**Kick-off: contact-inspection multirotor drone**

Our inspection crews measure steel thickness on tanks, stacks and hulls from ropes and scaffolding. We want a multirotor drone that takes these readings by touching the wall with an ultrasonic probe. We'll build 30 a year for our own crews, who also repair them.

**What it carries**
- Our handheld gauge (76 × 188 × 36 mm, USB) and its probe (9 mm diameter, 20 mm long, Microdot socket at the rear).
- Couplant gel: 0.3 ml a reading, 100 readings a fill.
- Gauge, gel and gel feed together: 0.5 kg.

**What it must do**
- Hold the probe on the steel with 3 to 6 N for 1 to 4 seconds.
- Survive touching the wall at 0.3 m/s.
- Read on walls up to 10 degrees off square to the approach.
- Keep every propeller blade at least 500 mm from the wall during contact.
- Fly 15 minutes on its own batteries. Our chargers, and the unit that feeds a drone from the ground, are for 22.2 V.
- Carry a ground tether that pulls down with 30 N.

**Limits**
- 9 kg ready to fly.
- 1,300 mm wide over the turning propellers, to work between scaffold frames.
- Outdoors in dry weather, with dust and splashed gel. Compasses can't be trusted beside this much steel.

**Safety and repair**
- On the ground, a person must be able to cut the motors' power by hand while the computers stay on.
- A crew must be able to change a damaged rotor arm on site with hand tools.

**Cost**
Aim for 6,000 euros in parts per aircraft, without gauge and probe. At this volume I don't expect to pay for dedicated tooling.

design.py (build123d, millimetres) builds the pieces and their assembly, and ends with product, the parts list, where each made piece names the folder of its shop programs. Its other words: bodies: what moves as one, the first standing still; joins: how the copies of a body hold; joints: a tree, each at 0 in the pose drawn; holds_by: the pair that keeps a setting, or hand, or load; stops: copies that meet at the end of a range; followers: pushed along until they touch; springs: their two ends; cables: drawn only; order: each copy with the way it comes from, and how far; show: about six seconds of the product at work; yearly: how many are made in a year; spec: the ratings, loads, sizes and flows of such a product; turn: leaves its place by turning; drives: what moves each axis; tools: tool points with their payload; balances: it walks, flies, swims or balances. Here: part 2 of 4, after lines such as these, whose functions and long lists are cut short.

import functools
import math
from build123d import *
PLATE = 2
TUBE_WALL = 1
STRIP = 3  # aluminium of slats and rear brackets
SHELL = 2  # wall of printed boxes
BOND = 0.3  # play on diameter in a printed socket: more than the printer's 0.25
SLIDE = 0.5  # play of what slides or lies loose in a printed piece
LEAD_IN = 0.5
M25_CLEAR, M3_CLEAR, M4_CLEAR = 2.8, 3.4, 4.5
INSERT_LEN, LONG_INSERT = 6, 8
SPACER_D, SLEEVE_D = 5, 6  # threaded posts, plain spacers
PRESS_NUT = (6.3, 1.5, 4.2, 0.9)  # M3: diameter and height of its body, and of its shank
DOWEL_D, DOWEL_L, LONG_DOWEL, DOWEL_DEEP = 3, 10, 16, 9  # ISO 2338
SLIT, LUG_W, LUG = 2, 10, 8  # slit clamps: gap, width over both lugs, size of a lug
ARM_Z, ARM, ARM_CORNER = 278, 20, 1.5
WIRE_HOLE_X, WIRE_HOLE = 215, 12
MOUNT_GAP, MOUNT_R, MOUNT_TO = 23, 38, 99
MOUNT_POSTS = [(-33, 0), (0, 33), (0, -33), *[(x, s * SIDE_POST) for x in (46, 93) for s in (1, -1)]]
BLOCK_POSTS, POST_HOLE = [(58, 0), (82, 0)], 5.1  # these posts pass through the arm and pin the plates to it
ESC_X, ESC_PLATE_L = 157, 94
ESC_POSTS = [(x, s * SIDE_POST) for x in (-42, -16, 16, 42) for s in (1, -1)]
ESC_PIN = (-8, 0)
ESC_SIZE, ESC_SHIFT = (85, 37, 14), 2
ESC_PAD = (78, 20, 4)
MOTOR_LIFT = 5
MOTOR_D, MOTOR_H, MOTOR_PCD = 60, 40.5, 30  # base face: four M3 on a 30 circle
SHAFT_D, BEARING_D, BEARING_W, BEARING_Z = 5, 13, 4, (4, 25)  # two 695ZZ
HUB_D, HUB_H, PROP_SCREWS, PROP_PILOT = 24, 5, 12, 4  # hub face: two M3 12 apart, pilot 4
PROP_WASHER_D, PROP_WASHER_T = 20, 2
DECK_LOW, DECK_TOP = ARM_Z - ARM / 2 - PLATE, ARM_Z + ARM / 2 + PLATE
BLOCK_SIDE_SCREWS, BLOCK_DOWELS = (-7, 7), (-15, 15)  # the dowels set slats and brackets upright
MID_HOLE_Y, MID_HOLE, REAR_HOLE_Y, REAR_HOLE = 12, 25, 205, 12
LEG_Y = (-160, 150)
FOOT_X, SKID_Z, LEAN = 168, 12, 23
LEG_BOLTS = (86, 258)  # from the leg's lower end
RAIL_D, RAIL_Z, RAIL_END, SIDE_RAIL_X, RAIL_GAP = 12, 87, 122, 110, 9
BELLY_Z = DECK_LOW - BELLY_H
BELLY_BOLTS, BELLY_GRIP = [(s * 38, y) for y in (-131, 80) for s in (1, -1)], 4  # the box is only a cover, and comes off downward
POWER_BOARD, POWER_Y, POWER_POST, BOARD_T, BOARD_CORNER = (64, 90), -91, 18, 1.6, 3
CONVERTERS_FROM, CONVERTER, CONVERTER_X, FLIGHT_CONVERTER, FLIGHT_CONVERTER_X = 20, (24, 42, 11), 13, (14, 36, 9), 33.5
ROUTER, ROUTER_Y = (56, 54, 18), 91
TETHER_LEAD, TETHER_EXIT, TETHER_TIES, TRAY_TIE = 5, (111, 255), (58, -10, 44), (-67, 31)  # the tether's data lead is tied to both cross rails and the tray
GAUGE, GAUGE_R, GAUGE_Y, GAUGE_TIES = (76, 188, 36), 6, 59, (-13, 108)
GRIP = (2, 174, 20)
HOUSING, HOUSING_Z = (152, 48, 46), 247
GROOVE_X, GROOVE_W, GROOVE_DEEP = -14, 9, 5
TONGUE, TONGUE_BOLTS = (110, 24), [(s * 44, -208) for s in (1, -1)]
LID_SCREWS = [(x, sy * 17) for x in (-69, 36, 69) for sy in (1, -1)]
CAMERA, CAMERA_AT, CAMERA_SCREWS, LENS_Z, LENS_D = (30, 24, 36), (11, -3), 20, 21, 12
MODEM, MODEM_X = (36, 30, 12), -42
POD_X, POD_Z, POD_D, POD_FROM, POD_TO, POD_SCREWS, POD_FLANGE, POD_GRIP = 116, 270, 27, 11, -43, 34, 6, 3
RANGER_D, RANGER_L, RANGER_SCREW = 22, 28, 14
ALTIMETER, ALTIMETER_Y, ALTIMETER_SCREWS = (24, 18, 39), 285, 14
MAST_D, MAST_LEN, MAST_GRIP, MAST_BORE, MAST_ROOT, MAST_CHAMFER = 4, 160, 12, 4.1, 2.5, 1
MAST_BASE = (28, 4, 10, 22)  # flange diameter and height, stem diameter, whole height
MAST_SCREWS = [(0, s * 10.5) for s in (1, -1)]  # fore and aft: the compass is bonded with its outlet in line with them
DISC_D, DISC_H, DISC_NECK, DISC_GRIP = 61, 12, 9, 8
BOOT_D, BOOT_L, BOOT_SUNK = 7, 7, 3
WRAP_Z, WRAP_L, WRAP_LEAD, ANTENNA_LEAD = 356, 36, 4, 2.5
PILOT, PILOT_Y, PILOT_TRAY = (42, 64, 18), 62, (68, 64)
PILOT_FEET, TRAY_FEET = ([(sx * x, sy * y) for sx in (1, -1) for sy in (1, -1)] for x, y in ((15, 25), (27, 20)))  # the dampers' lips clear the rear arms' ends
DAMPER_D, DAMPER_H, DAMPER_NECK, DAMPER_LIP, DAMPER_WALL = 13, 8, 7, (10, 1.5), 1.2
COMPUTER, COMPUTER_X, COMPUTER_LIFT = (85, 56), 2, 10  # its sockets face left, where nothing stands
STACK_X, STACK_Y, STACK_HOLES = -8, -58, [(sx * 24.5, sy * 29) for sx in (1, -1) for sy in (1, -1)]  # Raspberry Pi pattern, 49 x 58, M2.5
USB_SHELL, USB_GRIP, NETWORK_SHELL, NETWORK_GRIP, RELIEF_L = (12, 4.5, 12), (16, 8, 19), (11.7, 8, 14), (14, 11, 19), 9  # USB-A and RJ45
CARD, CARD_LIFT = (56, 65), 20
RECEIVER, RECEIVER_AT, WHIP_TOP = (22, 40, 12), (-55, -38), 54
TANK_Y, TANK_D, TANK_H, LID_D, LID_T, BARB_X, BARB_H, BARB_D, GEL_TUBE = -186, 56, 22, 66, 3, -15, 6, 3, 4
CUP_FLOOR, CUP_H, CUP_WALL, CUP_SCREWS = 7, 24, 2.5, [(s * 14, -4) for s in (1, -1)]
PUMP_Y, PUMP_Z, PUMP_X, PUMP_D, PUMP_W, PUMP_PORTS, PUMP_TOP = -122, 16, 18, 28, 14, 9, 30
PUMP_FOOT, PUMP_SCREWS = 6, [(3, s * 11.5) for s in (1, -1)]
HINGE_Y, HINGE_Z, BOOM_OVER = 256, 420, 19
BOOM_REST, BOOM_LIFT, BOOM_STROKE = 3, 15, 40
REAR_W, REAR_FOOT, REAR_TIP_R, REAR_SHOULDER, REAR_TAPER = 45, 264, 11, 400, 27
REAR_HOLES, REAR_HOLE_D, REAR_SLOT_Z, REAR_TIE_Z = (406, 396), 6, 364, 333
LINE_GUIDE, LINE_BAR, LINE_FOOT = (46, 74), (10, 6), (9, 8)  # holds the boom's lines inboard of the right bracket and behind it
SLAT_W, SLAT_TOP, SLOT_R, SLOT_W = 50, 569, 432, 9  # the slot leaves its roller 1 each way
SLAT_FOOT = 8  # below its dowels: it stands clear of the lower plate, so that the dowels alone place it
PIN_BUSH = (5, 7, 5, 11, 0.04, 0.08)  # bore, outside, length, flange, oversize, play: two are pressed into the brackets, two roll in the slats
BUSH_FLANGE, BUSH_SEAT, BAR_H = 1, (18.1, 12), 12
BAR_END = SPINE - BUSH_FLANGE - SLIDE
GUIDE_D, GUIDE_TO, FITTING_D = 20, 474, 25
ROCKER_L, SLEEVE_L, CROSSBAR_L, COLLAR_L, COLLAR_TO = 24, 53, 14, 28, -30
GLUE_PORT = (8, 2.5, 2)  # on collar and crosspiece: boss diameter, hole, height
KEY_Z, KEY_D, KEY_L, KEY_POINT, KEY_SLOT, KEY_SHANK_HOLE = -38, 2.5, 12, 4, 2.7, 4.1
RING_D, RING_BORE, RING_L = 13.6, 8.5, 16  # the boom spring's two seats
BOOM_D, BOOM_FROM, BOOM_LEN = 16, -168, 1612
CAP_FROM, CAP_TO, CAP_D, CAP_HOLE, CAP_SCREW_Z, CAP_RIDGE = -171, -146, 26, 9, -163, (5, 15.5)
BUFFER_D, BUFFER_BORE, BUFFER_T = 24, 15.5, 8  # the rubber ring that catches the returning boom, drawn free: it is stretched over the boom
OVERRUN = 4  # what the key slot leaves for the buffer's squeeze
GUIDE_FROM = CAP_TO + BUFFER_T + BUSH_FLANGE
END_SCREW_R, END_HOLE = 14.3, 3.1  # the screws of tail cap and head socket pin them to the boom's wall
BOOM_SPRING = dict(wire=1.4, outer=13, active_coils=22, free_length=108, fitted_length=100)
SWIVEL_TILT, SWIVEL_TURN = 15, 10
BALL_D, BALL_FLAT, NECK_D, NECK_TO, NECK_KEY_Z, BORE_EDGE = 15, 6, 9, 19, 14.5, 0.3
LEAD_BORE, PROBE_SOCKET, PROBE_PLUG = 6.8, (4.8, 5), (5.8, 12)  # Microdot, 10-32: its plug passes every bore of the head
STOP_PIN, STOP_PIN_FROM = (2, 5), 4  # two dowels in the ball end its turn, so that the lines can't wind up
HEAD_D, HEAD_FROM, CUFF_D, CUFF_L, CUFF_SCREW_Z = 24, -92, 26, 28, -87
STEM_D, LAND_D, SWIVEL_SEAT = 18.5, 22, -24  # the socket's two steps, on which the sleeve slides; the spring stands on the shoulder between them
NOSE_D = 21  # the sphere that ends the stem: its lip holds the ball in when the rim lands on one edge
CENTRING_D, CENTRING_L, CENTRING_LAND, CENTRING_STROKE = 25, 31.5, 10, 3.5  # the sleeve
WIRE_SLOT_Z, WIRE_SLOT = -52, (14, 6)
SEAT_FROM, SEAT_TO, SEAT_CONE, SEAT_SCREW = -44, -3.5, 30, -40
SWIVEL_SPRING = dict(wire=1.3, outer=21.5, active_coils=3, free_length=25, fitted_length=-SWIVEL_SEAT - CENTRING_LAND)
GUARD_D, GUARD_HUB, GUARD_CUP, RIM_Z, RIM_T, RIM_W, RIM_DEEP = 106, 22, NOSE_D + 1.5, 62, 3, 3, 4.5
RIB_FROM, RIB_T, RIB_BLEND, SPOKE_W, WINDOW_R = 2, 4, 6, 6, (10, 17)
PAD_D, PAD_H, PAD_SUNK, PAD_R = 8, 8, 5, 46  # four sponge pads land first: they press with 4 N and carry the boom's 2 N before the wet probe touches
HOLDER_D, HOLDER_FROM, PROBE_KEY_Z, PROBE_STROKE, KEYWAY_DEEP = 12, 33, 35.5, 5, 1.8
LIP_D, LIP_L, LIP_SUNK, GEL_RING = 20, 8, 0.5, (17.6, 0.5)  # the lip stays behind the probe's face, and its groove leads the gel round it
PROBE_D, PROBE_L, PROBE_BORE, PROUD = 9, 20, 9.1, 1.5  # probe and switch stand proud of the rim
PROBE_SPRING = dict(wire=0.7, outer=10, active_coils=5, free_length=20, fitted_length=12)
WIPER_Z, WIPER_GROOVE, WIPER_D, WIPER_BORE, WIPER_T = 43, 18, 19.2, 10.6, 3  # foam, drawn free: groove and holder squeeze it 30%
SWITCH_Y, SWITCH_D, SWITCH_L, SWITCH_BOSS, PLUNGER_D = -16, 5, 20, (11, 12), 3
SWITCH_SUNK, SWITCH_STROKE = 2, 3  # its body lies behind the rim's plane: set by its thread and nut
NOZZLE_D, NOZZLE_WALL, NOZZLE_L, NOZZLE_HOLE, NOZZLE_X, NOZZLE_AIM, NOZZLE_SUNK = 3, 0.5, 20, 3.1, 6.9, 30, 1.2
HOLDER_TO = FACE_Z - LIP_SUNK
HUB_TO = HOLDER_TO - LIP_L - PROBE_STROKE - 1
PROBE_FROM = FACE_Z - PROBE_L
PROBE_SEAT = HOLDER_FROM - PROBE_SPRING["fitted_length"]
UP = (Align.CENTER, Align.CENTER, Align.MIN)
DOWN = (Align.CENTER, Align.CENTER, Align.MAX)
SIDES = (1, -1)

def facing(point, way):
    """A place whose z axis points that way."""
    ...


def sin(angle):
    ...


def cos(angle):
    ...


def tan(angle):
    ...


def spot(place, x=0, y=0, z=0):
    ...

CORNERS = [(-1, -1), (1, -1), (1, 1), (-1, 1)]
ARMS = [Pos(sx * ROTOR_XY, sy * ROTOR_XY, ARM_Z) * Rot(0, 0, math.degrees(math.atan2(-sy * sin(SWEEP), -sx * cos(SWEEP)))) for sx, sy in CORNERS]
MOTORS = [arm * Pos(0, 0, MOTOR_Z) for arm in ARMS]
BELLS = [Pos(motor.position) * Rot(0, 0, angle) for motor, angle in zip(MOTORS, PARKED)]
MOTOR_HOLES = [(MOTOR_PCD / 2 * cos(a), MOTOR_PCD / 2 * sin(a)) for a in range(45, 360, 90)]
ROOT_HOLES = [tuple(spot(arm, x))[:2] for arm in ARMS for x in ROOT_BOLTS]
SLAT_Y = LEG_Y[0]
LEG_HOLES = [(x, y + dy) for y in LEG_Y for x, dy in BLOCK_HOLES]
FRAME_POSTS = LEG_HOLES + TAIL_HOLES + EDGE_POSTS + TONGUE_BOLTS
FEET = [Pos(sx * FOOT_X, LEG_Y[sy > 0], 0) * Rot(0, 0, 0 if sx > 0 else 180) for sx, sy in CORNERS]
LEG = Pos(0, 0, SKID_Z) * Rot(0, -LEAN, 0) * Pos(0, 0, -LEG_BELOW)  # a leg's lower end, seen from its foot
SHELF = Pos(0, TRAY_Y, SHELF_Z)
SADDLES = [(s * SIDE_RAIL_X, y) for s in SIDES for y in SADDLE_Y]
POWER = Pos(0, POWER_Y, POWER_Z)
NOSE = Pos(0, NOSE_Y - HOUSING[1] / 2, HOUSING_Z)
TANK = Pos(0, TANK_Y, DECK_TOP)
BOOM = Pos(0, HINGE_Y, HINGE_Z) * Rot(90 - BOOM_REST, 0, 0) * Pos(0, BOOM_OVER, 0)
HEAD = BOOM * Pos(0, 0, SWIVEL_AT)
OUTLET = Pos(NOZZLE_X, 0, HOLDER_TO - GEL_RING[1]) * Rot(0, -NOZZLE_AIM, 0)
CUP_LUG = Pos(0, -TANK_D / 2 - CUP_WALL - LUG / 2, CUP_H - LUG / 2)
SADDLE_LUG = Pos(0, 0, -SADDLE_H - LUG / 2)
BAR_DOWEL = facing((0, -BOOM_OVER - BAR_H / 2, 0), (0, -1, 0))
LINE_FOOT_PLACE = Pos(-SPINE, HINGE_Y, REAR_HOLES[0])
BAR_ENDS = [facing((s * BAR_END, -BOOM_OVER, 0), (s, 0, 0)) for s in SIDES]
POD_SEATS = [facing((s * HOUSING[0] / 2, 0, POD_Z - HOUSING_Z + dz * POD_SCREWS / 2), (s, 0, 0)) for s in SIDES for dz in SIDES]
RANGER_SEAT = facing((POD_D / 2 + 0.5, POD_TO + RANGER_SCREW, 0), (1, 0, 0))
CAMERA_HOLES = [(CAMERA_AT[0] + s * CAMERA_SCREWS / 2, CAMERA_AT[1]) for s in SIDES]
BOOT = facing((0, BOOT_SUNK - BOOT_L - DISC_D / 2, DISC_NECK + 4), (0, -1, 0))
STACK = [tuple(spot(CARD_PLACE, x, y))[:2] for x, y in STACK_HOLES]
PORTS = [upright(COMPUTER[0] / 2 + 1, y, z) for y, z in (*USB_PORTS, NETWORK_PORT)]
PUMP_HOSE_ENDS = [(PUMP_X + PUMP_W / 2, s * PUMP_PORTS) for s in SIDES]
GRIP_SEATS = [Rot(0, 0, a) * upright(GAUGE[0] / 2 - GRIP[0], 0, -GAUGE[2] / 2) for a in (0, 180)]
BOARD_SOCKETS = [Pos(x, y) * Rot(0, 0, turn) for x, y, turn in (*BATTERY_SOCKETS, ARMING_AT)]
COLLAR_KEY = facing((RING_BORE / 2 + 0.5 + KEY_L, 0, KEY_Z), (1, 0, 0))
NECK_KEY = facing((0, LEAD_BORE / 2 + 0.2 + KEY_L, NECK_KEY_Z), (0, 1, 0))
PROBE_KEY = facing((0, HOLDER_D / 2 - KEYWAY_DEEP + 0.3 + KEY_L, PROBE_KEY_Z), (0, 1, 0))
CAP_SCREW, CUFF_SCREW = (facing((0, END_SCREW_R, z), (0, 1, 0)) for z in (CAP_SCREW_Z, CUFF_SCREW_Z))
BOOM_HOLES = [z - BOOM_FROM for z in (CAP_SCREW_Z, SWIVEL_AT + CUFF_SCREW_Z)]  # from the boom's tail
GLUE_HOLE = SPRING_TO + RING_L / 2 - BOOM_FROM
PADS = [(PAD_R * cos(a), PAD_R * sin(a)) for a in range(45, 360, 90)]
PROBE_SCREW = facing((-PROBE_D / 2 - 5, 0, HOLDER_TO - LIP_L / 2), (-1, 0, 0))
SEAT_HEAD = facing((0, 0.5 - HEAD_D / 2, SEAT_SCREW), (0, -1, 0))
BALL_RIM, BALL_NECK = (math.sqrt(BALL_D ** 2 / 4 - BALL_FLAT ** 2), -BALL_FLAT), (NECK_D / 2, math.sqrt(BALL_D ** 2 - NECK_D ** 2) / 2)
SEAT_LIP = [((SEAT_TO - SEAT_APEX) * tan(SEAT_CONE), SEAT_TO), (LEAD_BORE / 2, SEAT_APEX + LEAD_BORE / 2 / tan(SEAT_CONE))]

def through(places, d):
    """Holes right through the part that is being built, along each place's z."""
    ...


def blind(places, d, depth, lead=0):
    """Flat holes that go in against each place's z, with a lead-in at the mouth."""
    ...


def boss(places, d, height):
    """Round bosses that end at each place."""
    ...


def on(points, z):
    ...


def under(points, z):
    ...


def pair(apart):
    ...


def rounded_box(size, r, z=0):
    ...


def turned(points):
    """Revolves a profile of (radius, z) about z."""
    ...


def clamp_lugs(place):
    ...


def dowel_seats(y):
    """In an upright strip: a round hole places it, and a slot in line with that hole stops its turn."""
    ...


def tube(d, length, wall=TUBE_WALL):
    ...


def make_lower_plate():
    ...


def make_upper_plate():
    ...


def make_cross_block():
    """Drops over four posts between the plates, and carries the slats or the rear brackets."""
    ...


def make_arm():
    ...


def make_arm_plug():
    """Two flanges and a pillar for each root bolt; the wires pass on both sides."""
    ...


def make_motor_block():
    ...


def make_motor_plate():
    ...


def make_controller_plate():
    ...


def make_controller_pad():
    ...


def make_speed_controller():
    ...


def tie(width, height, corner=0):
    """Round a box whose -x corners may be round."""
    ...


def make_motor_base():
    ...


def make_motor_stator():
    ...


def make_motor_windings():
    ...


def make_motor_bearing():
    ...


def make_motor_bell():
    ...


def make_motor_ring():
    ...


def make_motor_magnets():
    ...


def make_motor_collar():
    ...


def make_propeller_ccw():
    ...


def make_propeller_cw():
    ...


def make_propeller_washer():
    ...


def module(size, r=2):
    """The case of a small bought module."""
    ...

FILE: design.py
def make_converter():
    with BuildPart() as converter:
        add(module(CONVERTER))
        with Locations((0, 0, CONVERTER[2])):
            with GridLocations(3.5, 0, 5, 1):
                Box(1.8, CONVERTER[1] - 18, 3, align=DOWN, mode=Mode.SUBTRACT)
    return converter.part


def make_flight_converter():
    return module(FLIGHT_CONVERTER)


def make_router():
    return module(ROUTER, 6)


def make_gauge():
    with BuildPart() as gauge:
        Box(*GAUGE, align=DOWN)
        fillet(gauge.edges(), GAUGE_R)
        with Locations(*GRIP_SEATS):
            add(make_gauge_grip(), mode=Mode.SUBTRACT)
        with BuildSketch(Plane.XY.offset(-GAUGE[2])):
            with Locations((0, 16)):
                RectangleRounded(48, 54, 3)  # display, between the ties
            with Locations((0, -40)):
                with GridLocations(17, 16, 3, 3):
                    Circle(5.5)  # keys
        extrude(amount=0.8, mode=Mode.SUBTRACT)
        boss([facing((0, GAUGE[1] / 2 + 10, -GAUGE[2] / 2), (0, 1, 0))], 8, 10)  # probe socket
    return gauge.part


def make_gauge_grip():
    with BuildPart() as grip:
        rounded_box((GRIP[1], GRIP[2], GRIP[0]), 6)
    return grip.part


def make_gauge_tie():
    return tie(GAUGE[2] + SHELL, GAUGE[0], GAUGE_R)


# ======== Nose and tail sensors
def make_front_housing():
    width, length, height = HOUSING
    deck = ARM_Z - HOUSING_Z
    with BuildPart() as housing:
        rounded_box(HOUSING, 4)
        fillet(housing.edges().group_by(Axis.Z)[-1], 2)
        with BuildSketch():
            RectangleRounded(width - 2 * SHELL, length - 2 * SHELL, 2)
            with Locations((GROOVE_X, -length / 2)):
                Rectangle(GROOVE_W + 2 * SHELL, 2 * (GROOVE_DEEP + SHELL), mode=Mode.SUBTRACT)
            with Locations(*LID_SCREWS):
                Circle(5.5, mode=Mode.SUBTRACT)
        extrude(amount=height - SHELL, mode=Mode.SUBTRACT)
        with Locations((GROOVE_X, -length / 2, 0)):
            Box(GROOVE_W, 2 * GROOVE_DEEP, height, align=UP, mode=Mode.SUBTRACT)
        with Locations((0, (length + TONGUE[1]) / 2, deck)):
            Box(*TONGUE, ARM)  # goes between the centre plates
        chamfer(housing.edges().group_by(Axis.Y)[-1], 1)
        with BuildSketch(Plane.XZ.offset(SHELL - length / 2)):
            with Locations((0, deck)):
                RectangleRounded(50, ARM - 6, 4)  # cable way
        extrude(amount=-TONGUE[1] - SHELL, mode=Mode.SUBTRACT)
        blind(under([(x, y - NOSE.position.Y) for x, y in TONGUE_BOLTS], deck - ARM / 2), SPACER_D + BOND, ARM, LEAD_IN)
        boss(POD_SEATS, 9, 8)
        blind(POD_SEATS, 4, 8)
        blind([facing((CAMERA_AT[0], -length / 2, LENS_Z), (0, -1, 0))], LENS_D, SHELL, 1)
        blind(under(LID_SCREWS, 0), 4, 9)
    return housing.part


def make_housing_lid():
    with BuildPart() as lid:
        with BuildSketch() as outline:
            Rectangle(*HOUSING[:2])
            with Locations((GROOVE_X, -HOUSING[1] / 2)):
                Rectangle(GROOVE_W, 2 * GROOVE_DEEP, mode=Mode.SUBTRACT)
            fillet([v for v in outline.vertices() if abs(v.X) > HOUSING[0] / 4], 4)
            fillet([v for v in outline.vertices() if abs(v.X - GROOVE_X) < GROOVE_W], 2)
        extrude(amount=PLATE)
        through(LID_SCREWS + CAMERA_HOLES, M3_CLEAR)
    return lid.part


def make_camera():
    lens = facing((0, SHELL + 0.5 - HOUSING[1] / 2 - CAMERA_AT[1], LENS_Z), (0, -1, 0))
    with BuildPart() as camera:
        add(module(CAMERA))
        boss([lens], LENS_D + 1, 10)
        blind([lens], LENS_D - 4, 1, 0.8)
        blind(under(pair(CAMERA_SCREWS), 0), 3, 7)
    return camera.part


def make_modem():
    return module(MODEM)


def make_range_pod():
    """Stands out from the housing's side; turned over, it serves the other side."""
    root, mouth = HOUSING[0] / 2 - POD_X, facing((0, POD_TO, 0), (0, -1, 0))
    with BuildPart() as pod:
        boss([mouth], POD_D, POD_FROM - POD_TO)
        fillet(pod.edges().filter_by(GeomType.CIRCLE).sort_by(Axis.Y)[-1], 5)
        with BuildSketch(Plane.YZ):
            RectangleRounded(12, 16, 4)
        extrude(amount=root)
        with BuildSketch(Plane.YZ.offset(root)):
            SlotCenterToCenter(POD_SCREWS, 12, rotation=90)
        extrude(amount=POD_FLANGE)
        boss([RANGER_SEAT], 8, 4)
        blind([mouth], RANGER_D + BOND, RANGER_L, LEAD_IN)
        blind([mouth], 16, POD_FROM - POD_TO - 5)
        blind([facing((0, POD_FROM, 0), (0, 1, 0))], 7, 5, 1)  # the lead leaves here
        heads = [facing((root + POD_FLANGE, 0, s * POD_SCREWS / 2), (1, 0, 0)) for s in SIDES]
        blind(heads, M3_CLEAR, POD_FLANGE)
        blind(heads, 6.5, POD_FLANGE - POD_GRIP)
        blind([RANGER_SEAT], M3_CLEAR, 6)
    return pod.part


def make_rangefinder():
    with BuildPart() as sensor:
        boss([facing((0, POD_TO, 0), (0, -1, 0))], RANGER_D, RANGER_L)
        blind([facing((0, POD_TO, s * 5), (0, -1, 0)) for s in SIDES], 8, 1.5)  # sender and receiver windows
        blind([RANGER_SEAT], 3, 9)
    return sensor.part


def make_altimeter():
    with BuildPart() as sensor:
        rounded_box(ALTIMETER, 3, -ALTIMETER[2])
        blind(under(pair(11), -ALTIMETER[2]), 9, 2)
        blind(on(pair(ALTIMETER_SCREWS), 0), 3, 7)
    return sensor.part


# ======== On the upper plate
def make_mast_base():
    flange_d, flange_h, stem_d, height = MAST_BASE
    with BuildPart() as base:
        turned([(0, 0), (flange_d / 2, 0), (flange_d / 2, flange_h), (stem_d / 2 + MAST_ROOT, flange_h), (stem_d / 2, flange_h + MAST_ROOT),
                (stem_d / 2, height - MAST_CHAMFER), (stem_d / 2 - MAST_CHAMFER, height), (0, height)])
        through(MAST_SCREWS, M3_CLEAR)
        blind([(0, 0, height)], MAST_BORE, MAST_GRIP)
        with Locations((0, 0, height - MAST_GRIP)):
            Cone(0, MAST_BORE / 2, MAST_BORE / 2 / tan(59), align=DOWN, mode=Mode.SUBTRACT)  # the drill's point
    return base.part


def make_mast():
    with BuildPart() as mast:
        Cylinder(MAST_D / 2, MAST_LEN, align=UP)
    return mast.part


def make_antenna():
    r, rim = DISC_D / 2, DISC_NECK + DISC_H / 2
    with BuildPart() as antenna:
        with BuildSketch(Plane.XZ):
            with BuildLine():
                Polyline((0, DISC_NECK + DISC_H), (0, DISC_GRIP), (MAST_D / 2 + 0.05, DISC_GRIP), (MAST_D / 2 + 0.05, 0), (4, 0), (5, DISC_NECK - 3), (11, DISC_NECK),
                         (r - 9, DISC_NECK))
                Spline((r - 9, DISC_NECK), (r, rim - 1), tangents=((1, 0), (0, 1)))
                Spline((r, rim - 1), (r - 9, rim + 4), (0, DISC_NECK + DISC_H), tangents=((0, 1), (-1, 0)))
            make_face()
        revolve(axis=Axis.Z)
        add(make_antenna_boot(), mode=Mode.SUBTRACT)
    return antenna.part


def make_antenna_boot():
    """The lead's strain relief; it marks the compass's front."""
    with BuildPart() as boot:
        boss([BOOT], BOOT_D, BOOT_L)
        chamfer(boot.edges().filter_by(GeomType.CIRCLE).sort_by(Axis.Y)[0], 1.5)
    return boot.part


def make_lead_wrap():
    """Holds an antenna's spare lead to its mast."""
    with BuildPart() as wrap:
        with BuildSketch():
            with Locations((WRAP_LEAD / 2, 0)):
                SlotCenterToCenter(WRAP_LEAD, 8)
        extrude(amount=WRAP_L)
        chamfer(wrap.edges().filter_by(Axis.Z, reverse=True), 1.2)
        through([(0, 0)], MAST_D)
        through([(WRAP_LEAD, 0)], ANTENNA_LEAD + 0.5)
    return wrap.part


def make_flight_controller():
    with BuildPart() as pilot:
        add(module(PILOT, 4))
        with Locations((0, 0, PILOT[2])):
            with GridLocations(0, 32, 1, 2):
                add(module((30, 22, 10)))  # two spare inertial units
        blind(under(PILOT_FEET, 0), 3, 6)
    return pilot.part


def make_pilot_tray():
    with BuildPart() as tray:
        rounded_box((*PILOT_TRAY, PLATE), 6)
        through(PILOT_FEET, M3_CLEAR)
        through(TRAY_FEET, DAMPER_NECK)
    return tray.part


def make_damper():
    """A hollow ball with a neck and a lip at each end."""
    neck, lip, bore, seat, end = DAMPER_NECK / 2, DAMPER_LIP[0] / 2, DAMPER_NECK / 2 - DAMPER_WALL, DAMPER_H / 2, DAMPER_H / 2 + PLATE + DAMPER_LIP[1]
    with BuildPart() as damper:
        with BuildSketch(Plane.XZ):
            with BuildLine():
                for s in SIDES:
                    Polyline(*[(r, s * z) for r, z in ((lip, seat), (neck, seat), (neck, seat + PLATE), (lip, seat + PLATE), (lip - 1, end), (bore, end),
                                                       (bore, seat - DAMPER_WALL), (lip - DAMPER_WALL / 2, seat - DAMPER_WALL))])
                ThreePointArc((lip, seat), (DAMPER_D / 2, 0), (lip, -seat))
                ThreePointArc((lip - DAMPER_WALL / 2, seat - DAMPER_WALL), (DAMPER_D / 2 - DAMPER_WALL, 0), (lip - DAMPER_WALL / 2, DAMPER_WALL - seat))
            make_face()
        revolve(axis=Axis.Z)
    return damper.part


def make_computer():
    length, width = COMPUTER
    with BuildPart() as computer:
        rounded_box((length, width, BOARD_T), 3)
        with Locations((length / 2 - 8, 0, BOARD_T)):
            with GridLocations(0, 18, 1, 3):
                Box(18, 15, 16, align=UP)  # USB and network sockets
        with Locations(*PORTS[:-1]):
            Box(*USB_SHELL, align=DOWN, mode=Mode.SUBTRACT)
        with Locations(PORTS[-1]):
            Box(*NETWORK_SHELL, align=DOWN, mode=Mode.SUBTRACT)
        with Locations((STACK_X - COMPUTER_X, 0, BOARD_T)):
            Box(20, 20, 3, align=UP)
            with GridLocations(0, 3.6, 1, 6):
                Box(20, 1.4, 10, align=UP)  # the processor's heat sink
            with Locations((0, width / 2 - 3.5)):
                Box(50, 5, 8.5, align=UP)  # 40-pin header
        through([(x - COMPUTER_X, y - STACK_Y) for x, y in STACK], 2.7)
    return computer.part


def data_plug(shell, grip):
    with BuildPart() as plug:
        rounded_box(grip, 2)
        Box(shell[0], shell[1] + 0.06, shell[2], align=DOWN)  # a little tight
        with Locations((0, 0, grip[2])):
            Cone(3.5, 2.2, RELIEF_L, align=UP)
    return plug.part


def make_usb_plug():
    return data_plug(USB_SHELL, USB_GRIP)


def make_network_plug():
    return data_plug(NETWORK_SHELL, NETWORK_GRIP)


def make_payload_card():
    with BuildPart() as card:
        rounded_box((*CARD, BOARD_T), BOARD_CORNER)
        through(STACK_HOLES, 2.7)
    return card.part


def make_receiver():
    with BuildPart() as receiver:
        add(module(RECEIVER))
        boss([(0, -14, RECEIVER[2] + 10)], 7, 11)
        boss([(0, -14, WHIP_TOP)], 4.5, WHIP_TOP - RECEIVER[2])  # aerial
    return receiver.part


def make_tank_cup():
    r = TANK_D / 2 + CUP_WALL
    with BuildPart() as cup:
        Cylinder(r, CUP_H, align=UP)
        clamp_lugs(CUP_LUG)
        blind([(0, 0, CUP_H)], TANK_D + BOND, CUP_H - CUP_FLOOR, LEAD_IN)
        with Locations((0, -r, CUP_FLOOR)):
            Box(SLIT, 3 * LUG, CUP_H, align=UP, mode=Mode.SUBTRACT)
            Box(2 * r, r, SLIT, align=UP, mode=Mode.SUBTRACT)  # frees the band from the floor
        through(CUP_SCREWS, 4)
    return cup.part


def make_gel_tank():
    with BuildPart() as jar:
        Cylinder(TANK_D / 2, TANK_H, align=UP)
        chamfer(jar.edges().group_by(Axis.Z)[0], LEAD_IN)
        blind([(0, 0, TANK_H)], TANK_D - 2, TANK_H - 1)
    return jar.part


def make_tank_lid():
    with BuildPart() as lid:
        turned([(0, 0), (TANK_D / 2 - 2.5, 0), (TANK_D / 2 - 2.5, -3), (TANK_D / 2 - 1, -3), (TANK_D / 2 - 1, 0), (LID_D / 2, 0),
                (LID_D / 2, LID_T - 1), (LID_D / 2 - 1, LID_T), (0, LID_T)])
        boss([(BARB_X, 0, LID_T + BARB_H)], BARB_D, LID_T + BARB_H + TANK_H - 3)  # spigot and dip tube
        through([(BARB_X, 0)], BARB_D - 1)
        through([(-BARB_X, 0)], 1)  # vent
    return lid.part


def make_pump_case():
    face = facing((PUMP_X + PUMP_W, 0, PUMP_Z), (1, 0, 0))
    with BuildPart() as case:
        with Locations((PUMP_X / 2 + PUMP_W / 2 - 1, 0, 0)):
            Box(PUMP_X + PUMP_W + 2, 30, PUMP_FOOT, align=UP)
        boss([face], PUMP_D, PUMP_W)
        boss([face], 16, PUMP_W + 14)  # gearbox
        boss([face], 13, PUMP_W + 34)  # motor
        blind([face * Pos(0, 0, -2)], 2 * PUMP_PORTS + GEL_TUBE, PUMP_W - 4)
        blind([face * Pos(0, 0, -2)], 3.1, PUMP_W + 6)
        blind(on(PUMP_HOSE_ENDS, PUMP_TOP), GEL_TUBE, PUMP_TOP - PUMP_Z)
        through(PUMP_SCREWS, M3_CLEAR)
    return case.part


def make_pump_rotor():
    middle = facing((PUMP_X + PUMP_W / 2, 0, PUMP_Z), (1, 0, 0))
    with BuildPart() as rotor:
        boss([middle * Pos(0, 0, 4.5)], 3, PUMP_W + 5)
        boss([middle * Pos(0, 0, z) for z in (4.5, -3)], 13, 1.5)
        with Locations(middle):
            with PolarLocations(PUMP_PORTS - GEL_TUBE / 2 - 2.55, 3):
                Cylinder(2.5, 7)  # rollers
    return rotor.part


def make_pump_hose():
    x = PUMP_X + PUMP_W / 2
    with BuildPart() as hose:
        with BuildLine():
            Line((x, PUMP_PORTS, PUMP_TOP), (x, PUMP_PORTS, PUMP_Z))
            ThreePointArc((x, PUMP_PORTS, PUMP_Z), (x, 0, PUMP_Z - PUMP_PORTS), (x, -PUMP_PORTS, PUMP_Z))
            Line((x, -PUMP_PORTS, PUMP_Z), (x, -PUMP_PORTS, PUMP_TOP))
        with BuildSketch(Plane((x, PUMP_PORTS, PUMP_TOP))):
            Circle(GEL_TUBE / 2 - 0.03)
            Circle(GEL_TUBE / 4, mode=Mode.SUBTRACT)
        sweep()
    return hose.part


# ======== Boom and its guide
def make_rear_bracket():
    """Lies in its own xy plane, with the hinge at the origin and y up."""
    foot, shoulder, half = REAR_FOOT - HINGE_Z, REAR_SHOULDER - HINGE_Z, REAR_W / 2
    tip = (REAR_TIP_R * cos(REAR_TAPER), REAR_TIP_R * sin(REAR_TAPER))
    with BuildPart() as bracket:
        with BuildSketch() as outline:
            with BuildLine():
                Polyline((-tip[0], tip[1]), (-half, shoulder), (-half, foot), (half, foot), (half, shoulder), tip)
                ThreePointArc(tip, (0, REAR_TIP_R), (-tip[0], tip[1]))
            make_face()
            fillet([v for v in outline.vertices() if v.Y < 0], 6)
            with Locations((0, REAR_SLOT_Z - HINGE_Z)):
                SlotOverall(30, 7, mode=Mode.SUBTRACT)
            with Locations(*[(s * 8, REAR_TIE_Z - HINGE_Z) for s in SIDES]):
                SlotOverall(10, 6, rotation=90, mode=Mode.SUBTRACT)
        extrude(amount=STRIP)
        through([(0, 0)], PIN_BUSH[1])
        through([(0, z - HINGE_Z) for z in REAR_HOLES], REAR_HOLE_D)
        through([(x, ARM_Z - HINGE_Z) for x in BLOCK_SIDE_SCREWS], M4_CLEAR)
        dowel_seats(ARM_Z - HINGE_Z)
    return bracket.part


def make_line_guide():
    """Screwed inside the right bracket at its upper hole, with a peg in the lower. The origin is at the screw."""
    drop, (across, back), (width, height) = REAR_HOLES[0] - REAR_HOLES[1], LINE_GUIDE, LINE_BAR
    with BuildPart() as guide:
        with BuildSketch(Plane.YZ):
            with Locations((0, -drop / 2)):
                SlotCenterToCenter(drop, LINE_FOOT[0], rotation=90)
        extrude(amount=LINE_FOOT[1])
        with BuildSketch(Plane.XY.offset(-drop)):
            Polygon((0, -3), (width, -3), (across + width / 2, back - 9), (across + width / 2, back + 5), (across - width / 2, back + 5),
                    (across - width / 2, back - 5), (0, 9), align=None)
        extrude(amount=height / 2, both=True)
        boss([facing((1 - STRIP, 0, -drop), (-1, 0, 0))], REAR_HOLE_D - BOND, STRIP - 1)
        blind([facing((0, 0, 0), (-1, 0, 0))], 5, LINE_FOOT[1])
    return guide.part


def make_line_tie():
    """Holds the boom's lines under the guide's end, and takes their pull."""
    return tie(LINE_BAR[1] + GEL_TUBE, LINE_BAR[0])


def make_loop_tie():
    """Keeps the lines together in their loop."""
    return tie(GEL_TUBE, LINE_BAR[0])


def make_slat():
    """Its curved slot is struck from the hinge; the slot's ends are the boom's stops."""
    top = SLAT_TOP - ARM_Z - SLAT_W / 2
    play = math.degrees((SLOT_W - PIN_BUSH[1]) / 2 / SLOT_R)
    with BuildPart() as slat:
        with BuildSketch() as outline:
            with Locations((0, -SLAT_FOOT)):
                Rectangle(SLAT_W, top + SLAT_FOOT, align=(Align.CENTER, Align.MIN))
            fillet(outline.vertices().group_by(Axis.Y)[0], 2)
            with Locations((0, top)):
                Circle(SLAT_W / 2)
            with BuildLine(mode=Mode.PRIVATE):
                way = CenterArc((HINGE_Y - SLAT_Y, HINGE_Z - ARM_Z), SLOT_R, 180 - BOOM_REST - BOOM_LIFT + play, BOOM_LIFT - 2 * play)
            SlotArc(way, SLOT_W, mode=Mode.SUBTRACT)
        extrude(amount=STRIP)
        through([(x, 0) for x in BLOCK_SIDE_SCREWS], M4_CLEAR)
        dowel_seats(0)
    return slat.part


def glue_port(z):
    """A boss on top of a sleeve, through which epoxy is pressed in."""
    port = facing((0, FITTING_D / 2 + GLUE_PORT[2], z), (0, 1, 0))
    boss([port], GLUE_PORT[0], GLUE_PORT[2] + 1.5)
    blind([port], GLUE_PORT[1], FITTING_D / 2)


def guide_carrier(bar_l, sleeve_from, sleeve_to):
    """A sleeve for the guide tube on a cross bar with a pin at each end. A dowel sets its place and its turn on the tube."""
    with BuildPart() as carrier:
        boss([(0, 0, sleeve_to)], FITTING_D, sleeve_to - sleeve_from)
        chamfer(carrier.edges().filter_by(GeomType.CIRCLE), 0.8)
        with BuildSketch(Plane.YZ):
            with Locations((-BOOM_OVER, 0)):
                RectangleRounded(BAR_H, bar_l, 4)
        extrude(amount=BAR_END, both=True)
        with Locations((0, -BOOM_OVER + BAR_H / 2, 0)):
            Box(FITTING_D - 7, BAR_H - 2, bar_l - 4)
        through([(0, 0)], GUIDE_D + BOND)
        blind([Pos(0, 0, sleeve_to), Pos(0, 0, sleeve_from) * Rot(180, 0, 0)], GUIDE_D + BOND, 1, LEAD_IN)
        blind(BAR_ENDS, 5, 11)
        blind([BAR_DOWEL], END_HOLE, BOOM_OVER)
    return carrier.part


def make_rocker():
    return guide_carrier(ROCKER_L, -ROCKER_L / 2, ROCKER_L / 2)


def make_crosspiece():
    with BuildPart() as crosspiece:
        add(guide_carrier(CROSSBAR_L, GUIDE_TO - SLEEVE_L - SLOT_R, GUIDE_TO - SLOT_R))
        glue_port(0)
    return crosspiece.part


def make_guide_tube():
    with BuildPart() as guide:
        add(tube(GUIDE_D, GUIDE_TO - GUIDE_FROM))
        blind([Rot(180, 0, 0), Pos(0, 0, GUIDE_TO - GUIDE_FROM)], *BUSH_SEAT)
        blind([facing((GUIDE_D / 2, 0, KEY_Z - GUIDE_FROM), (1, 0, 0))], KEY_SHANK_HOLE, GUIDE_D / 2)  # the tube's wall backs the key screw
        blind([facing((0, -GUIDE_D / 2, z - GUIDE_FROM), (0, -1, 0)) for z in (0, SLOT_R)], DOWEL_D, GUIDE_D / 2)
    return guide.part


def make_collar():
    with BuildPart() as collar:
        boss([(0, 0, COLLAR_TO)], FITTING_D, COLLAR_L)
        chamfer(collar.edges().filter_by(GeomType.CIRCLE), 0.8)
        boss([COLLAR_KEY], 9, 8)
        glue_port(KEY_Z)
        through([(0, 0)], GUIDE_D + BOND)
        blind([(0, 0, COLLAR_TO)], GUIDE_D + BOND, 1, LEAD_IN)
        blind([COLLAR_KEY], 5, 8)
    return collar.part


def make_boom():
    with BuildPart() as boom:
        add(tube(BOOM_D, BOOM_LEN))
        with BuildSketch(Plane.YZ):
            with Locations((0, KEY_Z + (BOOM_STROKE - OVERRUN) / 2 - BOOM_FROM)):
                SlotOverall(BOOM_STROKE + OVERRUN + KEY_D, KEY_SLOT, rotation=90)  # its front end stops the stroke
        extrude(amount=BOOM_D, mode=Mode.SUBTRACT)
        blind([facing((0, BOOM_D / 2, z), (0, 1, 0)) for z in (*BOOM_HOLES, GLUE_HOLE)], END_HOLE, BOOM_D / 2)  # two screws, and glue for the front ring
    return boom.part


def make_tail_cap():
    with BuildPart() as cap:
        boss([(0, 0, CAP_TO)], CAP_D, CAP_TO - CAP_FROM)
        chamfer(cap.edges().filter_by(GeomType.CIRCLE), 1.5)
        boss([CAP_SCREW], 8, 4)
        with BuildSketch(Plane.XY.offset(CAP_TO)):
            with Locations((0, CAP_D / 2)):
                RectangleRounded(CAP_RIDGE[0], 2 * CAP_RIDGE[1] - CAP_D, 1.5)  # the ridge is a grip
        extrude(amount=CAP_SCREW_Z + 4.5 - CAP_TO)
        blind([(0, 0, CAP_TO)], BOOM_D + BOND, CAP_TO - BOOM_FROM, 0.3)
        through([(0, 0)], CAP_HOLE)
        fillet(cap.edges().filter_by(GeomType.CIRCLE).filter_by(lambda edge: abs(edge.radius - CAP_HOLE / 2) < 0.01), 1.2)  # the cap is the lines' bushing
        blind([CAP_SCREW], 4, 8)
    return cap.part


def make_boom_buffer():
    return tube(BUFFER_D, BUFFER_T, (BUFFER_D - BUFFER_BORE) / 2)


def make_spring_ring():
    """The rear one hangs on the key screw, the front one is bonded into the boom; the lines pass through both."""
    with BuildPart() as ring:
        Cylinder(RING_D / 2, RING_L)
        through([(0, 0)], RING_BORE)
        chamfer(ring.edges().filter_by(GeomType.CIRCLE), 0.4)
        blind([facing((RING_D / 2, 0, 0), (1, 0, 0))], KEY_D + BOND, RING_D / 2)
    return ring.part


def spring(sizes):
    return tube(sizes["outer"], sizes["fitted_length"], sizes["wire"])


def make_boom_spring():
    return spring(BOOM_SPRING)

# ======== Probe head
def make_head_socket():
    r, cuff_r, shoulder, step, bore = HEAD_D / 2, CUFF_D / 2, HEAD_FROM + CUFF_L, -CENTRING_L - CENTRING_STROKE, BALL_D + BOND
    mouth, pin_r, pin_tip = (NECK_D + BOND) / 2 / cos(SWIVEL_TILT), STOP_PIN[0] / 2, STOP_PIN_FROM + STOP_PIN[1]
    with BuildPart() as socket:
        turned([(0, HEAD_FROM), (cuff_r - 1, HEAD_FROM), (cuff_r, HEAD_FROM + 1), (cuff_r, shoulder - 2), (r, shoulder), (r, step), (LAND_D / 2, step),
                (LAND_D / 2, SWIVEL_SEAT), (STEM_D / 2, SWIVEL_SEAT), (STEM_D / 2, 0), (0, 0)])
        with BuildSketch(Plane.XZ):
            Rectangle(STEM_D / 2, NOSE_D, align=(Align.MIN, Align.MIN))
            Circle(NOSE_D / 2, mode=Mode.INTERSECT)  # the guard's cup swings over this nose
        revolve(axis=Axis.Z)
        boss([CUFF_SCREW], 8, 4)
        blind([Pos(0, 0, HEAD_FROM) * Rot(180, 0, 0)], BOOM_D + BOND, CUFF_L, LEAD_IN)
        blind([CUFF_SCREW], 4, 8)
        blind([(0, 0, 0)], bore, -HEAD_FROM)
        Sphere(bore / 2, mode=Mode.SUBTRACT)
        Cone(mouth, mouth + STEM_D * tan(SWIVEL_TILT), STEM_D, align=UP, mode=Mode.SUBTRACT)  # the swivel's stop
        with BuildSketch(Plane.YZ):
            Rectangle(2 * (pin_tip * sin(SWIVEL_TURN) + pin_r), 2 * (pin_tip * sin(SWIVEL_TILT) + pin_r + BOND))  # windows for the stop pins
            with Locations((0, WIRE_SLOT_Z)):
                SlotOverall(*WIRE_SLOT, rotation=90)  # switch wires leave on the right, the gel tube on the left
        extrude(amount=r + 1, both=True, mode=Mode.SUBTRACT)
        blind([SEAT_HEAD * Pos(0, 0, 1)], 6.5, 1)
        blind([SEAT_HEAD], M3_CLEAR, 5)
    return socket.part


def make_swivel_ball():
    with BuildPart() as ball:
        with BuildSketch(Plane.XZ):
            with BuildLine():
                Polyline(BALL_NECK, (NECK_D / 2, NECK_TO - LEAD_IN), (NECK_D / 2 - LEAD_IN, NECK_TO), (LEAD_BORE / 2, NECK_TO), (LEAD_BORE / 2, -BALL_FLAT), BALL_RIM)
                ThreePointArc(BALL_RIM, (BALL_D / 2, 0), BALL_NECK)
            make_face()
        revolve(axis=Axis.Z)
        blind([Pos(0, 0, NECK_TO), Pos(0, 0, -BALL_FLAT) * Rot(180, 0, 0)], LEAD_BORE, 1, BORE_EDGE)  # the probe's cable bends over these edges
        through([facing((0, 0, 0), (1, 0, 0))], STOP_PIN[0])
        blind([NECK_KEY], KEY_SLOT, KEY_L + 1)  # the key screw keeps the guard on; the neck's end takes the push
    return ball.part


def make_swivel_seat():
    r = BALL_D / 2
    with BuildPart() as seat:
        turned([(LEAD_BORE / 2, SEAT_FROM), (r, SEAT_FROM), (r, SEAT_TO), *SEAT_LIP])
        blind([SEAT_HEAD], 4, HEAD_D / 2)  # for an M3 insert
    return seat.part


def make_swivel_sleeve():
    """The spring presses its rim flat on the guard's rear face. Any tilt pushes it back, so it sets the head straight again."""
    r, front, rear = CENTRING_D / 2, (STEM_D + BOND) / 2, (LAND_D + BOND) / 2
    with BuildPart() as sleeve:
        turned([(front, 0), (front, -CENTRING_LAND), (rear, -CENTRING_LAND), (rear, BORE_EDGE - CENTRING_L), (rear + BORE_EDGE, -CENTRING_L), (r, -CENTRING_L), (r, 0)])
    return sleeve.part


def make_swivel_spring():
    return spring(SWIVEL_SPRING)


def guard_ribs(top, blend):
    """Four ribs that sweep from the hub's rear end out to the rim, up to a height."""
    r, plate, root = GUARD_D / 2, RIM_Z - RIM_T, (CENTRING_D / 2, RIB_FROM)
    with BuildPart() as ribs:
        with BuildSketch(Plane.XZ):
            with BuildLine():
                Polyline((r - 1, plate), (0, plate), (0, RIB_FROM), root)
                SagittaArc(root, (r - 1, plate), 3)
            make_face()
        revolve(axis=Axis.Z)
        with BuildSketch() as star:
            with PolarLocations(r / 2, 4, 45):
                Rectangle(r, RIB_T)
            if blend:
                Circle(GUARD_HUB / 2)
                fillet([v for v in star.vertices() if math.hypot(v.X, v.Y) < r / 2], blend)
        extrude(amount=top, mode=Mode.INTERSECT)
    return ribs.part


def make_guard():
    r, hub_r, cup_r, plate = GUARD_D / 2, GUARD_HUB / 2, CENTRING_D / 2, RIM_Z - RIM_T
    with BuildSketch() as windows:
        Circle(r - RIM_W)
        Circle(hub_r + 3, mode=Mode.SUBTRACT)
        with PolarLocations(r / 2, 4, 45):
            Rectangle(r, SPOKE_W, mode=Mode.SUBTRACT)
        fillet([v for v in windows.vertices() if math.hypot(v.X, v.Y) < r / 2], WINDOW_R[0])
        fillet([v for v in windows.vertices() if math.hypot(v.X, v.Y) > r - 2 * RIM_W], WINDOW_R[1])
    with BuildPart() as guard:
        boss([(0, 0, RIM_Z)], GUARD_D, RIM_T)
        fillet(guard.edges().group_by(Axis.Z)[-1], 1)
        extrude(windows.sketch, amount=RIM_Z, mode=Mode.SUBTRACT)
        turned([(r - RIM_W, plate), (r - RIM_W, RIM_Z - RIM_DEEP), (r, RIM_Z - RIM_DEEP), (r, plate)])
        turned([(0, 0), (cup_r, 0), (cup_r, 6), (hub_r, 9), (hub_r, HUB_TO - 2.5), (hub_r - 2.5, HUB_TO), (0, HUB_TO)])
        add(guard_ribs(plate, 0))
        add(guard_ribs(HUB_TO - 2.5, RIB_BLEND))
        boss([(0, SWITCH_Y, RIM_Z)], *SWITCH_BOSS)
        boss(on(PADS, plate), PAD_D + 3, PAD_SUNK + 1.5 - RIM_T)
        boss([PROBE_KEY, NECK_KEY], 9, 8)
        Sphere(GUARD_CUP / 2, mode=Mode.SUBTRACT)
        blind([(0, 0, RIM_Z)], LIP_D + 2 * SLIDE, RIM_Z - HUB_TO)
        with Locations((hub_r, 0, RIM_Z)):
            Box(hub_r, NOZZLE_D + 2, RIM_T, align=DOWN, mode=Mode.SUBTRACT)  # the nozzle passes here
        blind([(0, 0, HUB_TO)], HOLDER_D + SLIDE, HUB_TO - PROBE_SEAT, LEAD_IN)
        blind([(0, 0, WIPER_Z + WIPER_T)], WIPER_GROOVE, WIPER_T)
        blind([(0, 0, NECK_TO)], NECK_D + BOND, NECK_TO)
        through([(0, 0)], LEAD_BORE)
        blind([(0, SWITCH_Y, RIM_Z)], SWITCH_D + 1, LONG_INSERT + SLIDE)
        blind([(0, SWITCH_Y, RIM_Z)], SWITCH_D + SLIDE, SWITCH_BOSS[1])
        blind(on(PADS, RIM_Z), PAD_D + SLIDE, PAD_SUNK)
        blind([PROBE_KEY], 5, KEY_L - 1)
        blind([NECK_KEY], 5, KEY_L - KEY_POINT + SLIDE)
        blind([NECK_KEY], KEY_D + BOND, KEY_L)
    return guard.part


def make_probe_holder():
    r, seat, lip_r, shoulder, groove = HOLDER_D / 2, PROBE_BORE / 2, LIP_D / 2, HOLDER_TO - LIP_L, HOLDER_TO - GEL_RING[1]
    with BuildPart() as holder:
        turned([(LEAD_BORE / 2, HOLDER_FROM), (r - LEAD_IN, HOLDER_FROM), (r, HOLDER_FROM + LEAD_IN), (r, shoulder), (lip_r, shoulder), (lip_r, HOLDER_TO),
                (GEL_RING[0] / 2, HOLDER_TO), (GEL_RING[0] / 2, groove), (seat, groove), (seat, PROBE_FROM), (LEAD_BORE / 2, PROBE_FROM)])
        through([OUTLET], NOZZLE_HOLE)
        blind([PROBE_SCREW * Pos(0, 0, 1)], 3, lip_r)  # M3
        with BuildSketch(Plane.XZ.offset(-r)):
            with Locations((0, PROBE_KEY_Z + PROBE_STROKE / 2)):
                SlotOverall(PROBE_STROKE + KEY_D, KEY_SLOT, rotation=90)  # its ends are the slide's stops
        extrude(amount=KEYWAY_DEEP, mode=Mode.SUBTRACT)
    return holder.part


def make_probe():
    r = PROBE_D / 2
    with BuildPart() as probe:
        turned([(0, 0), (r - LEAD_IN, 0), (r, LEAD_IN), (r, PROBE_L - 0.4), (r - 0.4, PROBE_L), (0, PROBE_L)])
        boss([(0, 0, 0)], *PROBE_SOCKET)
    return probe.part


def make_probe_plug():
    with BuildPart() as plug:
        boss([(0, 0, 0)], *PROBE_PLUG)
        chamfer(plug.edges().group_by(Axis.Z)[0], 1.2)
        blind([(0, 0, 0)], PROBE_SOCKET[0], PROBE_SOCKET[1] + 1)
    return plug.part


def make_probe_spring():
    return spring(PROBE_SPRING)


def make_wiper_ring():
    return tube(WIPER_D, WIPER_T, (WIPER_D - WIPER_BORE) / 2)


def make_guard_pad():
    with BuildPart() as pad:
        Cylinder(PAD_D / 2, PAD_H, align=UP)
    return pad.part


def make_contact_switch():
    with BuildPart() as switch:
        Cylinder(SWITCH_D / 2, SWITCH_L, align=DOWN)
        chamfer(switch.edges().filter_by(GeomType.CIRCLE), 0.4)
        blind([(0, 0, 0)], PLUNGER_D + 0.1, 6 + SWITCH_STROKE)
    return switch.part


def make_switch_plunger():
    with BuildPart() as plunger:
        boss([(0, 0, SWITCH_SUNK + PROUD)], PLUNGER_D, 6 + SWITCH_SUNK + PROUD)
        fillet(plunger.edges().group_by(Axis.Z)[-1], 1.2)
    return plunger.part


def make_gel_nozzle():
    return tube(NOZZLE_D, NOZZLE_L, NOZZLE_WALL)


# ======== Standard parts
def screw_body(d, length, head, key, key_deep):
    with BuildPart() as screw:
        turned([(0, -length), (0.38 * d, -length), (d / 2, 0.12 * d - length), (d / 2, 0), *head, (0, head[-1][1])])
        with BuildSketch(Plane.XY.offset(head[-1][1])):
            RegularPolygon(key / 2, 6, major_radius=False)
        extrude(amount=-key_deep, mode=Mode.SUBTRACT)
    return screw.part


def button_screw(d, length):
    r, h = 0.95 * d, 0.55 * d  # ISO 7380
    return screw_body(d, length, [(r, 0), (r, 0.15 * h), (0.9 * r, 0.42 * h), (0.7 * r, 0.75 * h), (0.45 * r, h)], 0.62 * d, 0.35 * d)


def cap_screw(d, length):
    r = {2.5: 2.25, 3: 2.75}[d]  # ISO 4762
    return screw_body(d, length, [(r, 0), (r, 0.9 * d), (r - 0.1 * d, d)], d - 0.5, d / 2)


def make_set_screw():
    with BuildPart() as screw:  # ISO 4026 M3 x 5
        turned([(0, -5), (1.15, -5), (1.5, -4.64), (1.5, 0), (0, 0)])
        with BuildSketch():
            RegularPolygon(0.75, 6, major_radius=False)
        extrude(amount=-1.95, mode=Mode.SUBTRACT)
    return screw.part


def dowel(d, length):
    with BuildPart() as pin:  # ISO 2338
        Cylinder(d / 2, length, align=UP)
        chamfer(pin.edges().filter_by(GeomType.CIRCLE), d / 10)
    return pin.part


def make_press_nut():
    with BuildPart() as nut:
        Cylinder(PRESS_NUT[0] / 2, PRESS_NUT[1], align=UP)
        boss([(0, 0, 0)], *PRESS_NUT[2:])
        through([(0, 0)], 3)
    return nut.part


def make_card_post():
    with BuildPart() as post:  # M2.5, 5 across flats
        with BuildSketch():
            RegularPolygon(2.5, 6, major_radius=False)
        extrude(amount=CARD_LIFT)
        boss([(0, 0, 0)], 2.5, 6)
        blind([(0, 0, CARD_LIFT)], 2.5, 6)
    return post.part


def make_lock_nut():
    with BuildPart() as nut:  # ISO 10511 M3
        with BuildSketch():
            RegularPolygon(2.75, 6, major_radius=False)
        extrude(amount=2.4)
        turned([(0, 2.4), (2.6, 2.4), (2.6, 3.4), (2.2, 4), (0, 4)])
        through([(0, 0)], 3)
    return nut.part


def make_thin_nut():
    with BuildPart() as nut:  # ISO 4035 M5
        with BuildSketch():
            RegularPolygon(4, 6, major_radius=False)
            Circle(SWITCH_D / 2, mode=Mode.SUBTRACT)
        extrude(amount=2.5)
    return nut.part


def insert(d, length=INSERT_LEN):
    with BuildPart() as bush:
        Cylinder((d + 1) / 2, length, align=DOWN)
        through([(0, 0)], d)
    return bush.part


def spacer(outer, bore, length):
    return tube(outer, length, (outer - bore) / 2)


def make_shoulder_screw():
    with BuildPart() as screw:  # 5 x 6, M4
        turned([(0, -8), (1.6, -8), (2, -7.6), (2, -2), (1.5, -2), (1.5, 0), (2.5, 0), (2.5, 6), (4.5, 6), (4.5, 9.6), (4.1, 10), (0, 10)])
        with BuildSketch(Plane.XY.offset(10)):
            RegularPolygon(1.25, 6, major_radius=False)
        extrude(amount=-2, mode=Mode.SUBTRACT)
    return screw.part


def make_key_screw():
    with BuildPart() as screw:  # M4 x 12, low head, long dog point
        turned([(0, -KEY_L), (KEY_D / 2, -KEY_L), (KEY_D / 2, KEY_POINT - KEY_L), (2, KEY_POINT + 0.4 - KEY_L), (2, 0), (3.5, 0), (3.5, 1.2), (3.2, 1.5), (0, 1.5)])
        with BuildSketch(Plane.XY.offset(1.5)):
            RegularPolygon(1, 6, major_radius=False)
        extrude(amount=-2, mode=Mode.SUBTRACT)
    return screw.part


def flanged_bush(bore, size, length, flange, over, play):
    r, outer, foot = (bore + play) / 2, size + over, BUSH_FLANGE - length  # the bore as fitted
    with BuildPart() as bush:
        turned([(r, foot), (outer / 2 - 0.3, foot), (outer / 2, foot + 0.5), (outer / 2, 0), (flange / 2, 0), (flange / 2, BUSH_FLANGE), (r + 0.3, BUSH_FLANGE),
                (r, BUSH_FLANGE - 0.3)])
    return bush.part


def grommet(hole, bore, outer, panel):
    with BuildPart() as ring:
        boss([(0, 0, 2), (0, 0, -panel)], outer, 2)
        fillet(ring.edges().filter_by(GeomType.CIRCLE), 0.8)
        boss([(0, 0, 0)], hole, panel)
        through([(0, 0)], bore)
    return ring.part


# ======== Where the copies stand
FLIP = Rot(180, 0, 0)
ALONG_Y = Rot(-90, 0, 0)
MOUNT_TOP, ARM_TOP = MOUNT_GAP / 2 + PLATE, ARM / 2 + PLATE
CROSS_BLOCKS = [Pos(0, y, ARM_Z) for y in (SLAT_Y, HINGE_Y)]
CARRIERS = [BOOM, BOOM * Pos(0, 0, SLOT_R)]
PINS = [carrier * end for carrier in CARRIERS for end in BAR_ENDS]
LEG_BOLT_PLACES = [foot * LEG * Pos(0, 0, z) * Rot(0, 0, 0 if sx > 0 else 180) * facing((0, 0, 0), (0, sy, 0)) for foot, (sx, sy) in zip(FEET, CORNERS) for z in LEG_BOLTS]
TEES = [foot * Pos(SIDE_RAIL_X - FOOT_X, 0, RAIL_Z) for foot in FEET]
CLAMPS = [TANK * CUP_LUG * Rot(0, 90, 0), *[SHELF * Pos(x, y) * SADDLE_LUG * Rot(0, math.copysign(90, x), 0) for x, y in SADDLES]]
SOCKETS = [POWER * place for place in BOARD_SOCKETS]
MODULES = [Pos(s * x, CONVERTERS_FROM + size[1] / 2, DECK_LOW) * FLIP for x, size in ((FLIGHT_CONVERTER_X, FLIGHT_CONVERTER), (CONVERTER_X, CONVERTER)) for s in SIDES]
COMPUTER_PLACE = Pos(COMPUTER_X, STACK_Y, DECK_TOP + COMPUTER_LIFT)
PILOT_FROM = DECK_TOP + DAMPER_H + PLATE
MAST_Z = DECK_TOP + MAST_BASE[3] - MAST_GRIP
ANTENNA_Z = MAST_Z + MAST_LEN - DISC_GRIP
REAR_GROMMETS = [Pos(0, REAR_HOLE_Y, DECK_LOW + PLATE), Pos(0, REAR_HOLE_Y, DECK_TOP)]
RAIL_TIES = [Plane((x, LEG_Y[s > 0], RAIL_Z), x_dir=(0, -s, 0), z_dir=(s, 0, 0)).location for x, s in zip(TETHER_TIES, (1, 1, -1))]
LINE_END = spot(LINE_FOOT_PLACE, *LINE_GUIDE, REAR_HOLES[1] - REAR_HOLES[0] - (LINE_BAR[1] + GEL_TUBE) / 2)  # the middle of the bundle under its guide
LOOP = [Vector(LINE_END.X, y, z) for y, z in ((414, 347), (382, 334), (354, 358), (352, LINE_END.Z))]  # too short to reach the propeller
LOOP_TIES = [Plane((a + b) / 2, x_dir=Vector(1, 0, 0).cross(b - a), z_dir=b - a).location for a, b in (LOOP[:2], LOOP[2:])]
GAUGE_PLACE = Pos(0, GAUGE_Y, BELLY_Z)
SWITCH = HEAD * Pos(0, SWITCH_Y, RIM_Z - SWITCH_SUNK)
KEYS = [BOOM * COLLAR_KEY, HEAD * PROBE_KEY, HEAD * NECK_KEY]
END_SCREWS = [BOOM * CAP_SCREW, HEAD * CUFF_SCREW]


def each(places, inner):
    return [place * other for place in places for other in inner]


def placed(piece, places):
    return [place * piece for place in places]


if __name__ == "__main__":
    button_6, button_8, button_10, cap_12 = button_screw(3, 6), button_screw(3, 8), button_screw(3, 10), cap_screw(3, 12)
    nut, press_nut, insert_m3, insert_m4 = make_lock_nut(), make_press_nut(), insert(3), insert(4)
    assembly = Compound(children=[
        Pos(0, 0, DECK_LOW) * make_lower_plate(),  # Lower plate-1
        Pos(0, 0, DECK_TOP - PLATE) * make_upper_plate(),  # Upper plate-1
        *placed(make_cross_block(), CROSS_BLOCKS),  # Cross block
        *placed(spacer(SPACER_D, 3, ARM), on(FRAME_POSTS, DECK_LOW + PLATE)),  # Frame spacer
        *placed(button_8, on(FRAME_POSTS, DECK_TOP) + under(FRAME_POSTS[len(LEG_HOLES):], DECK_LOW)),  # Frame screw
        *placed(cap_screw(3, 30), on(ROOT_HOLES, DECK_TOP)),  # Frame bolt
        *placed(press_nut, under(ROOT_HOLES, DECK_LOW) + on(BELLY_BOLTS, DECK_LOW + PLATE)),  # Frame nut
        Pos(0, MID_HOLE_Y, DECK_TOP) * grommet(MID_HOLE, 19, 31, PLATE),  # Large grommet-1
        *placed(grommet(REAR_HOLE, 8, 16, PLATE), REAR_GROMMETS),  # Small grommet

        *placed(make_arm(), ARMS),  # Arm
        *placed(make_arm_plug(), ARMS),  # Arm plug
        *placed(grommet(WIRE_HOLE, 8, 16, TUBE_WALL), each(ARMS, [Pos(WIRE_HOLE_X, 0, ARM / 2)])),  # Arm grommet
        *placed(make_motor_block(), ARMS),  # Motor block
        *placed(make_motor_plate(), each(ARMS, [Pos(0, 0, MOUNT_GAP / 2), Pos(0, 0, -MOUNT_TOP)])),  # Motor plate
        *placed(spacer(SPACER_D, 3, MOUNT_GAP), each(ARMS, on(MOUNT_POSTS + BLOCK_POSTS, -MOUNT_GAP / 2))),  # Mount post
        *placed(button_8, each(ARMS, on(MOUNT_POSTS + BLOCK_POSTS, MOUNT_TOP) + under(MOUNT_POSTS + BLOCK_POSTS, -MOUNT_TOP))),  # Mount screw
        *placed(spacer(SLEEVE_D, 3.2, MOTOR_LIFT), each(ARMS, on(MOTOR_HOLES, MOUNT_TOP))),  # Motor spacer
        *placed(cap_12, each(ARMS, under(MOTOR_HOLES, MOUNT_GAP / 2))),  # Motor screw
        *placed(make_motor_base(), MOTORS),  # Motor base
        *placed(make_motor_stator(), MOTORS),  # Motor stator
        *placed(make_motor_windings(), MOTORS),  # Motor windings
        *placed(make_motor_bearing(), each(MOTORS, [Pos(0, 0, z) for z in BEARING_Z])),  # Motor bearing
        *placed(make_motor_bell(), BELLS),  # Motor bell
        *placed(make_motor_ring(), BELLS),  # Motor ring
        *placed(make_motor_magnets(), BELLS),  # Motor magnets
        *placed(make_motor_collar(), BELLS),  # Motor collar
        *placed(make_propeller_ccw(), each(BELLS[0::2], [Pos(0, 0, MOTOR_H)])),  # Propeller CCW
        *placed(make_propeller_cw(), each(BELLS[1::2], [Pos(0, 0, MOTOR_H)])),  # Propeller CW
        *placed(make_propeller_washer(), each(BELLS, [Pos(0, 0, MOTOR_H + HUB_H)])),  # Propeller washer
        *placed(cap_12, each(BELLS, on(pair(PROP_SCREWS), MOTOR_H + HUB_H + PROP_WASHER_T))),  # Propeller screw
        *placed(make_controller_plate(), each(ARMS, [Pos(ESC_X, 0, ARM / 2), Pos(ESC_X, 0, -ARM_TOP)])),  # Controller plate
        *placed(spacer(SPACER_D, 3, ARM), each(ARMS, each([Pos(ESC_X, 0)], on(ESC_POSTS + [ESC_PIN], -ARM / 2)))),  # Controller post
        *placed(button_8, each(ARMS, each([Pos(ESC_X, 0)], on(ESC_POSTS + [ESC_PIN], ARM_TOP) + under(ESC_POSTS + [ESC_PIN], -ARM_TOP)))),  # Controller screw
        *placed(make_controller_pad(), each(ARMS, [Pos(ESC_X, 0, ARM_TOP)])),  # Controller pad
        *placed(make_speed_controller(), each(ARMS, [Pos(ESC_X + ESC_SHIFT, 0, ARM_TOP + ESC_PAD[2])])),  # Speed controller
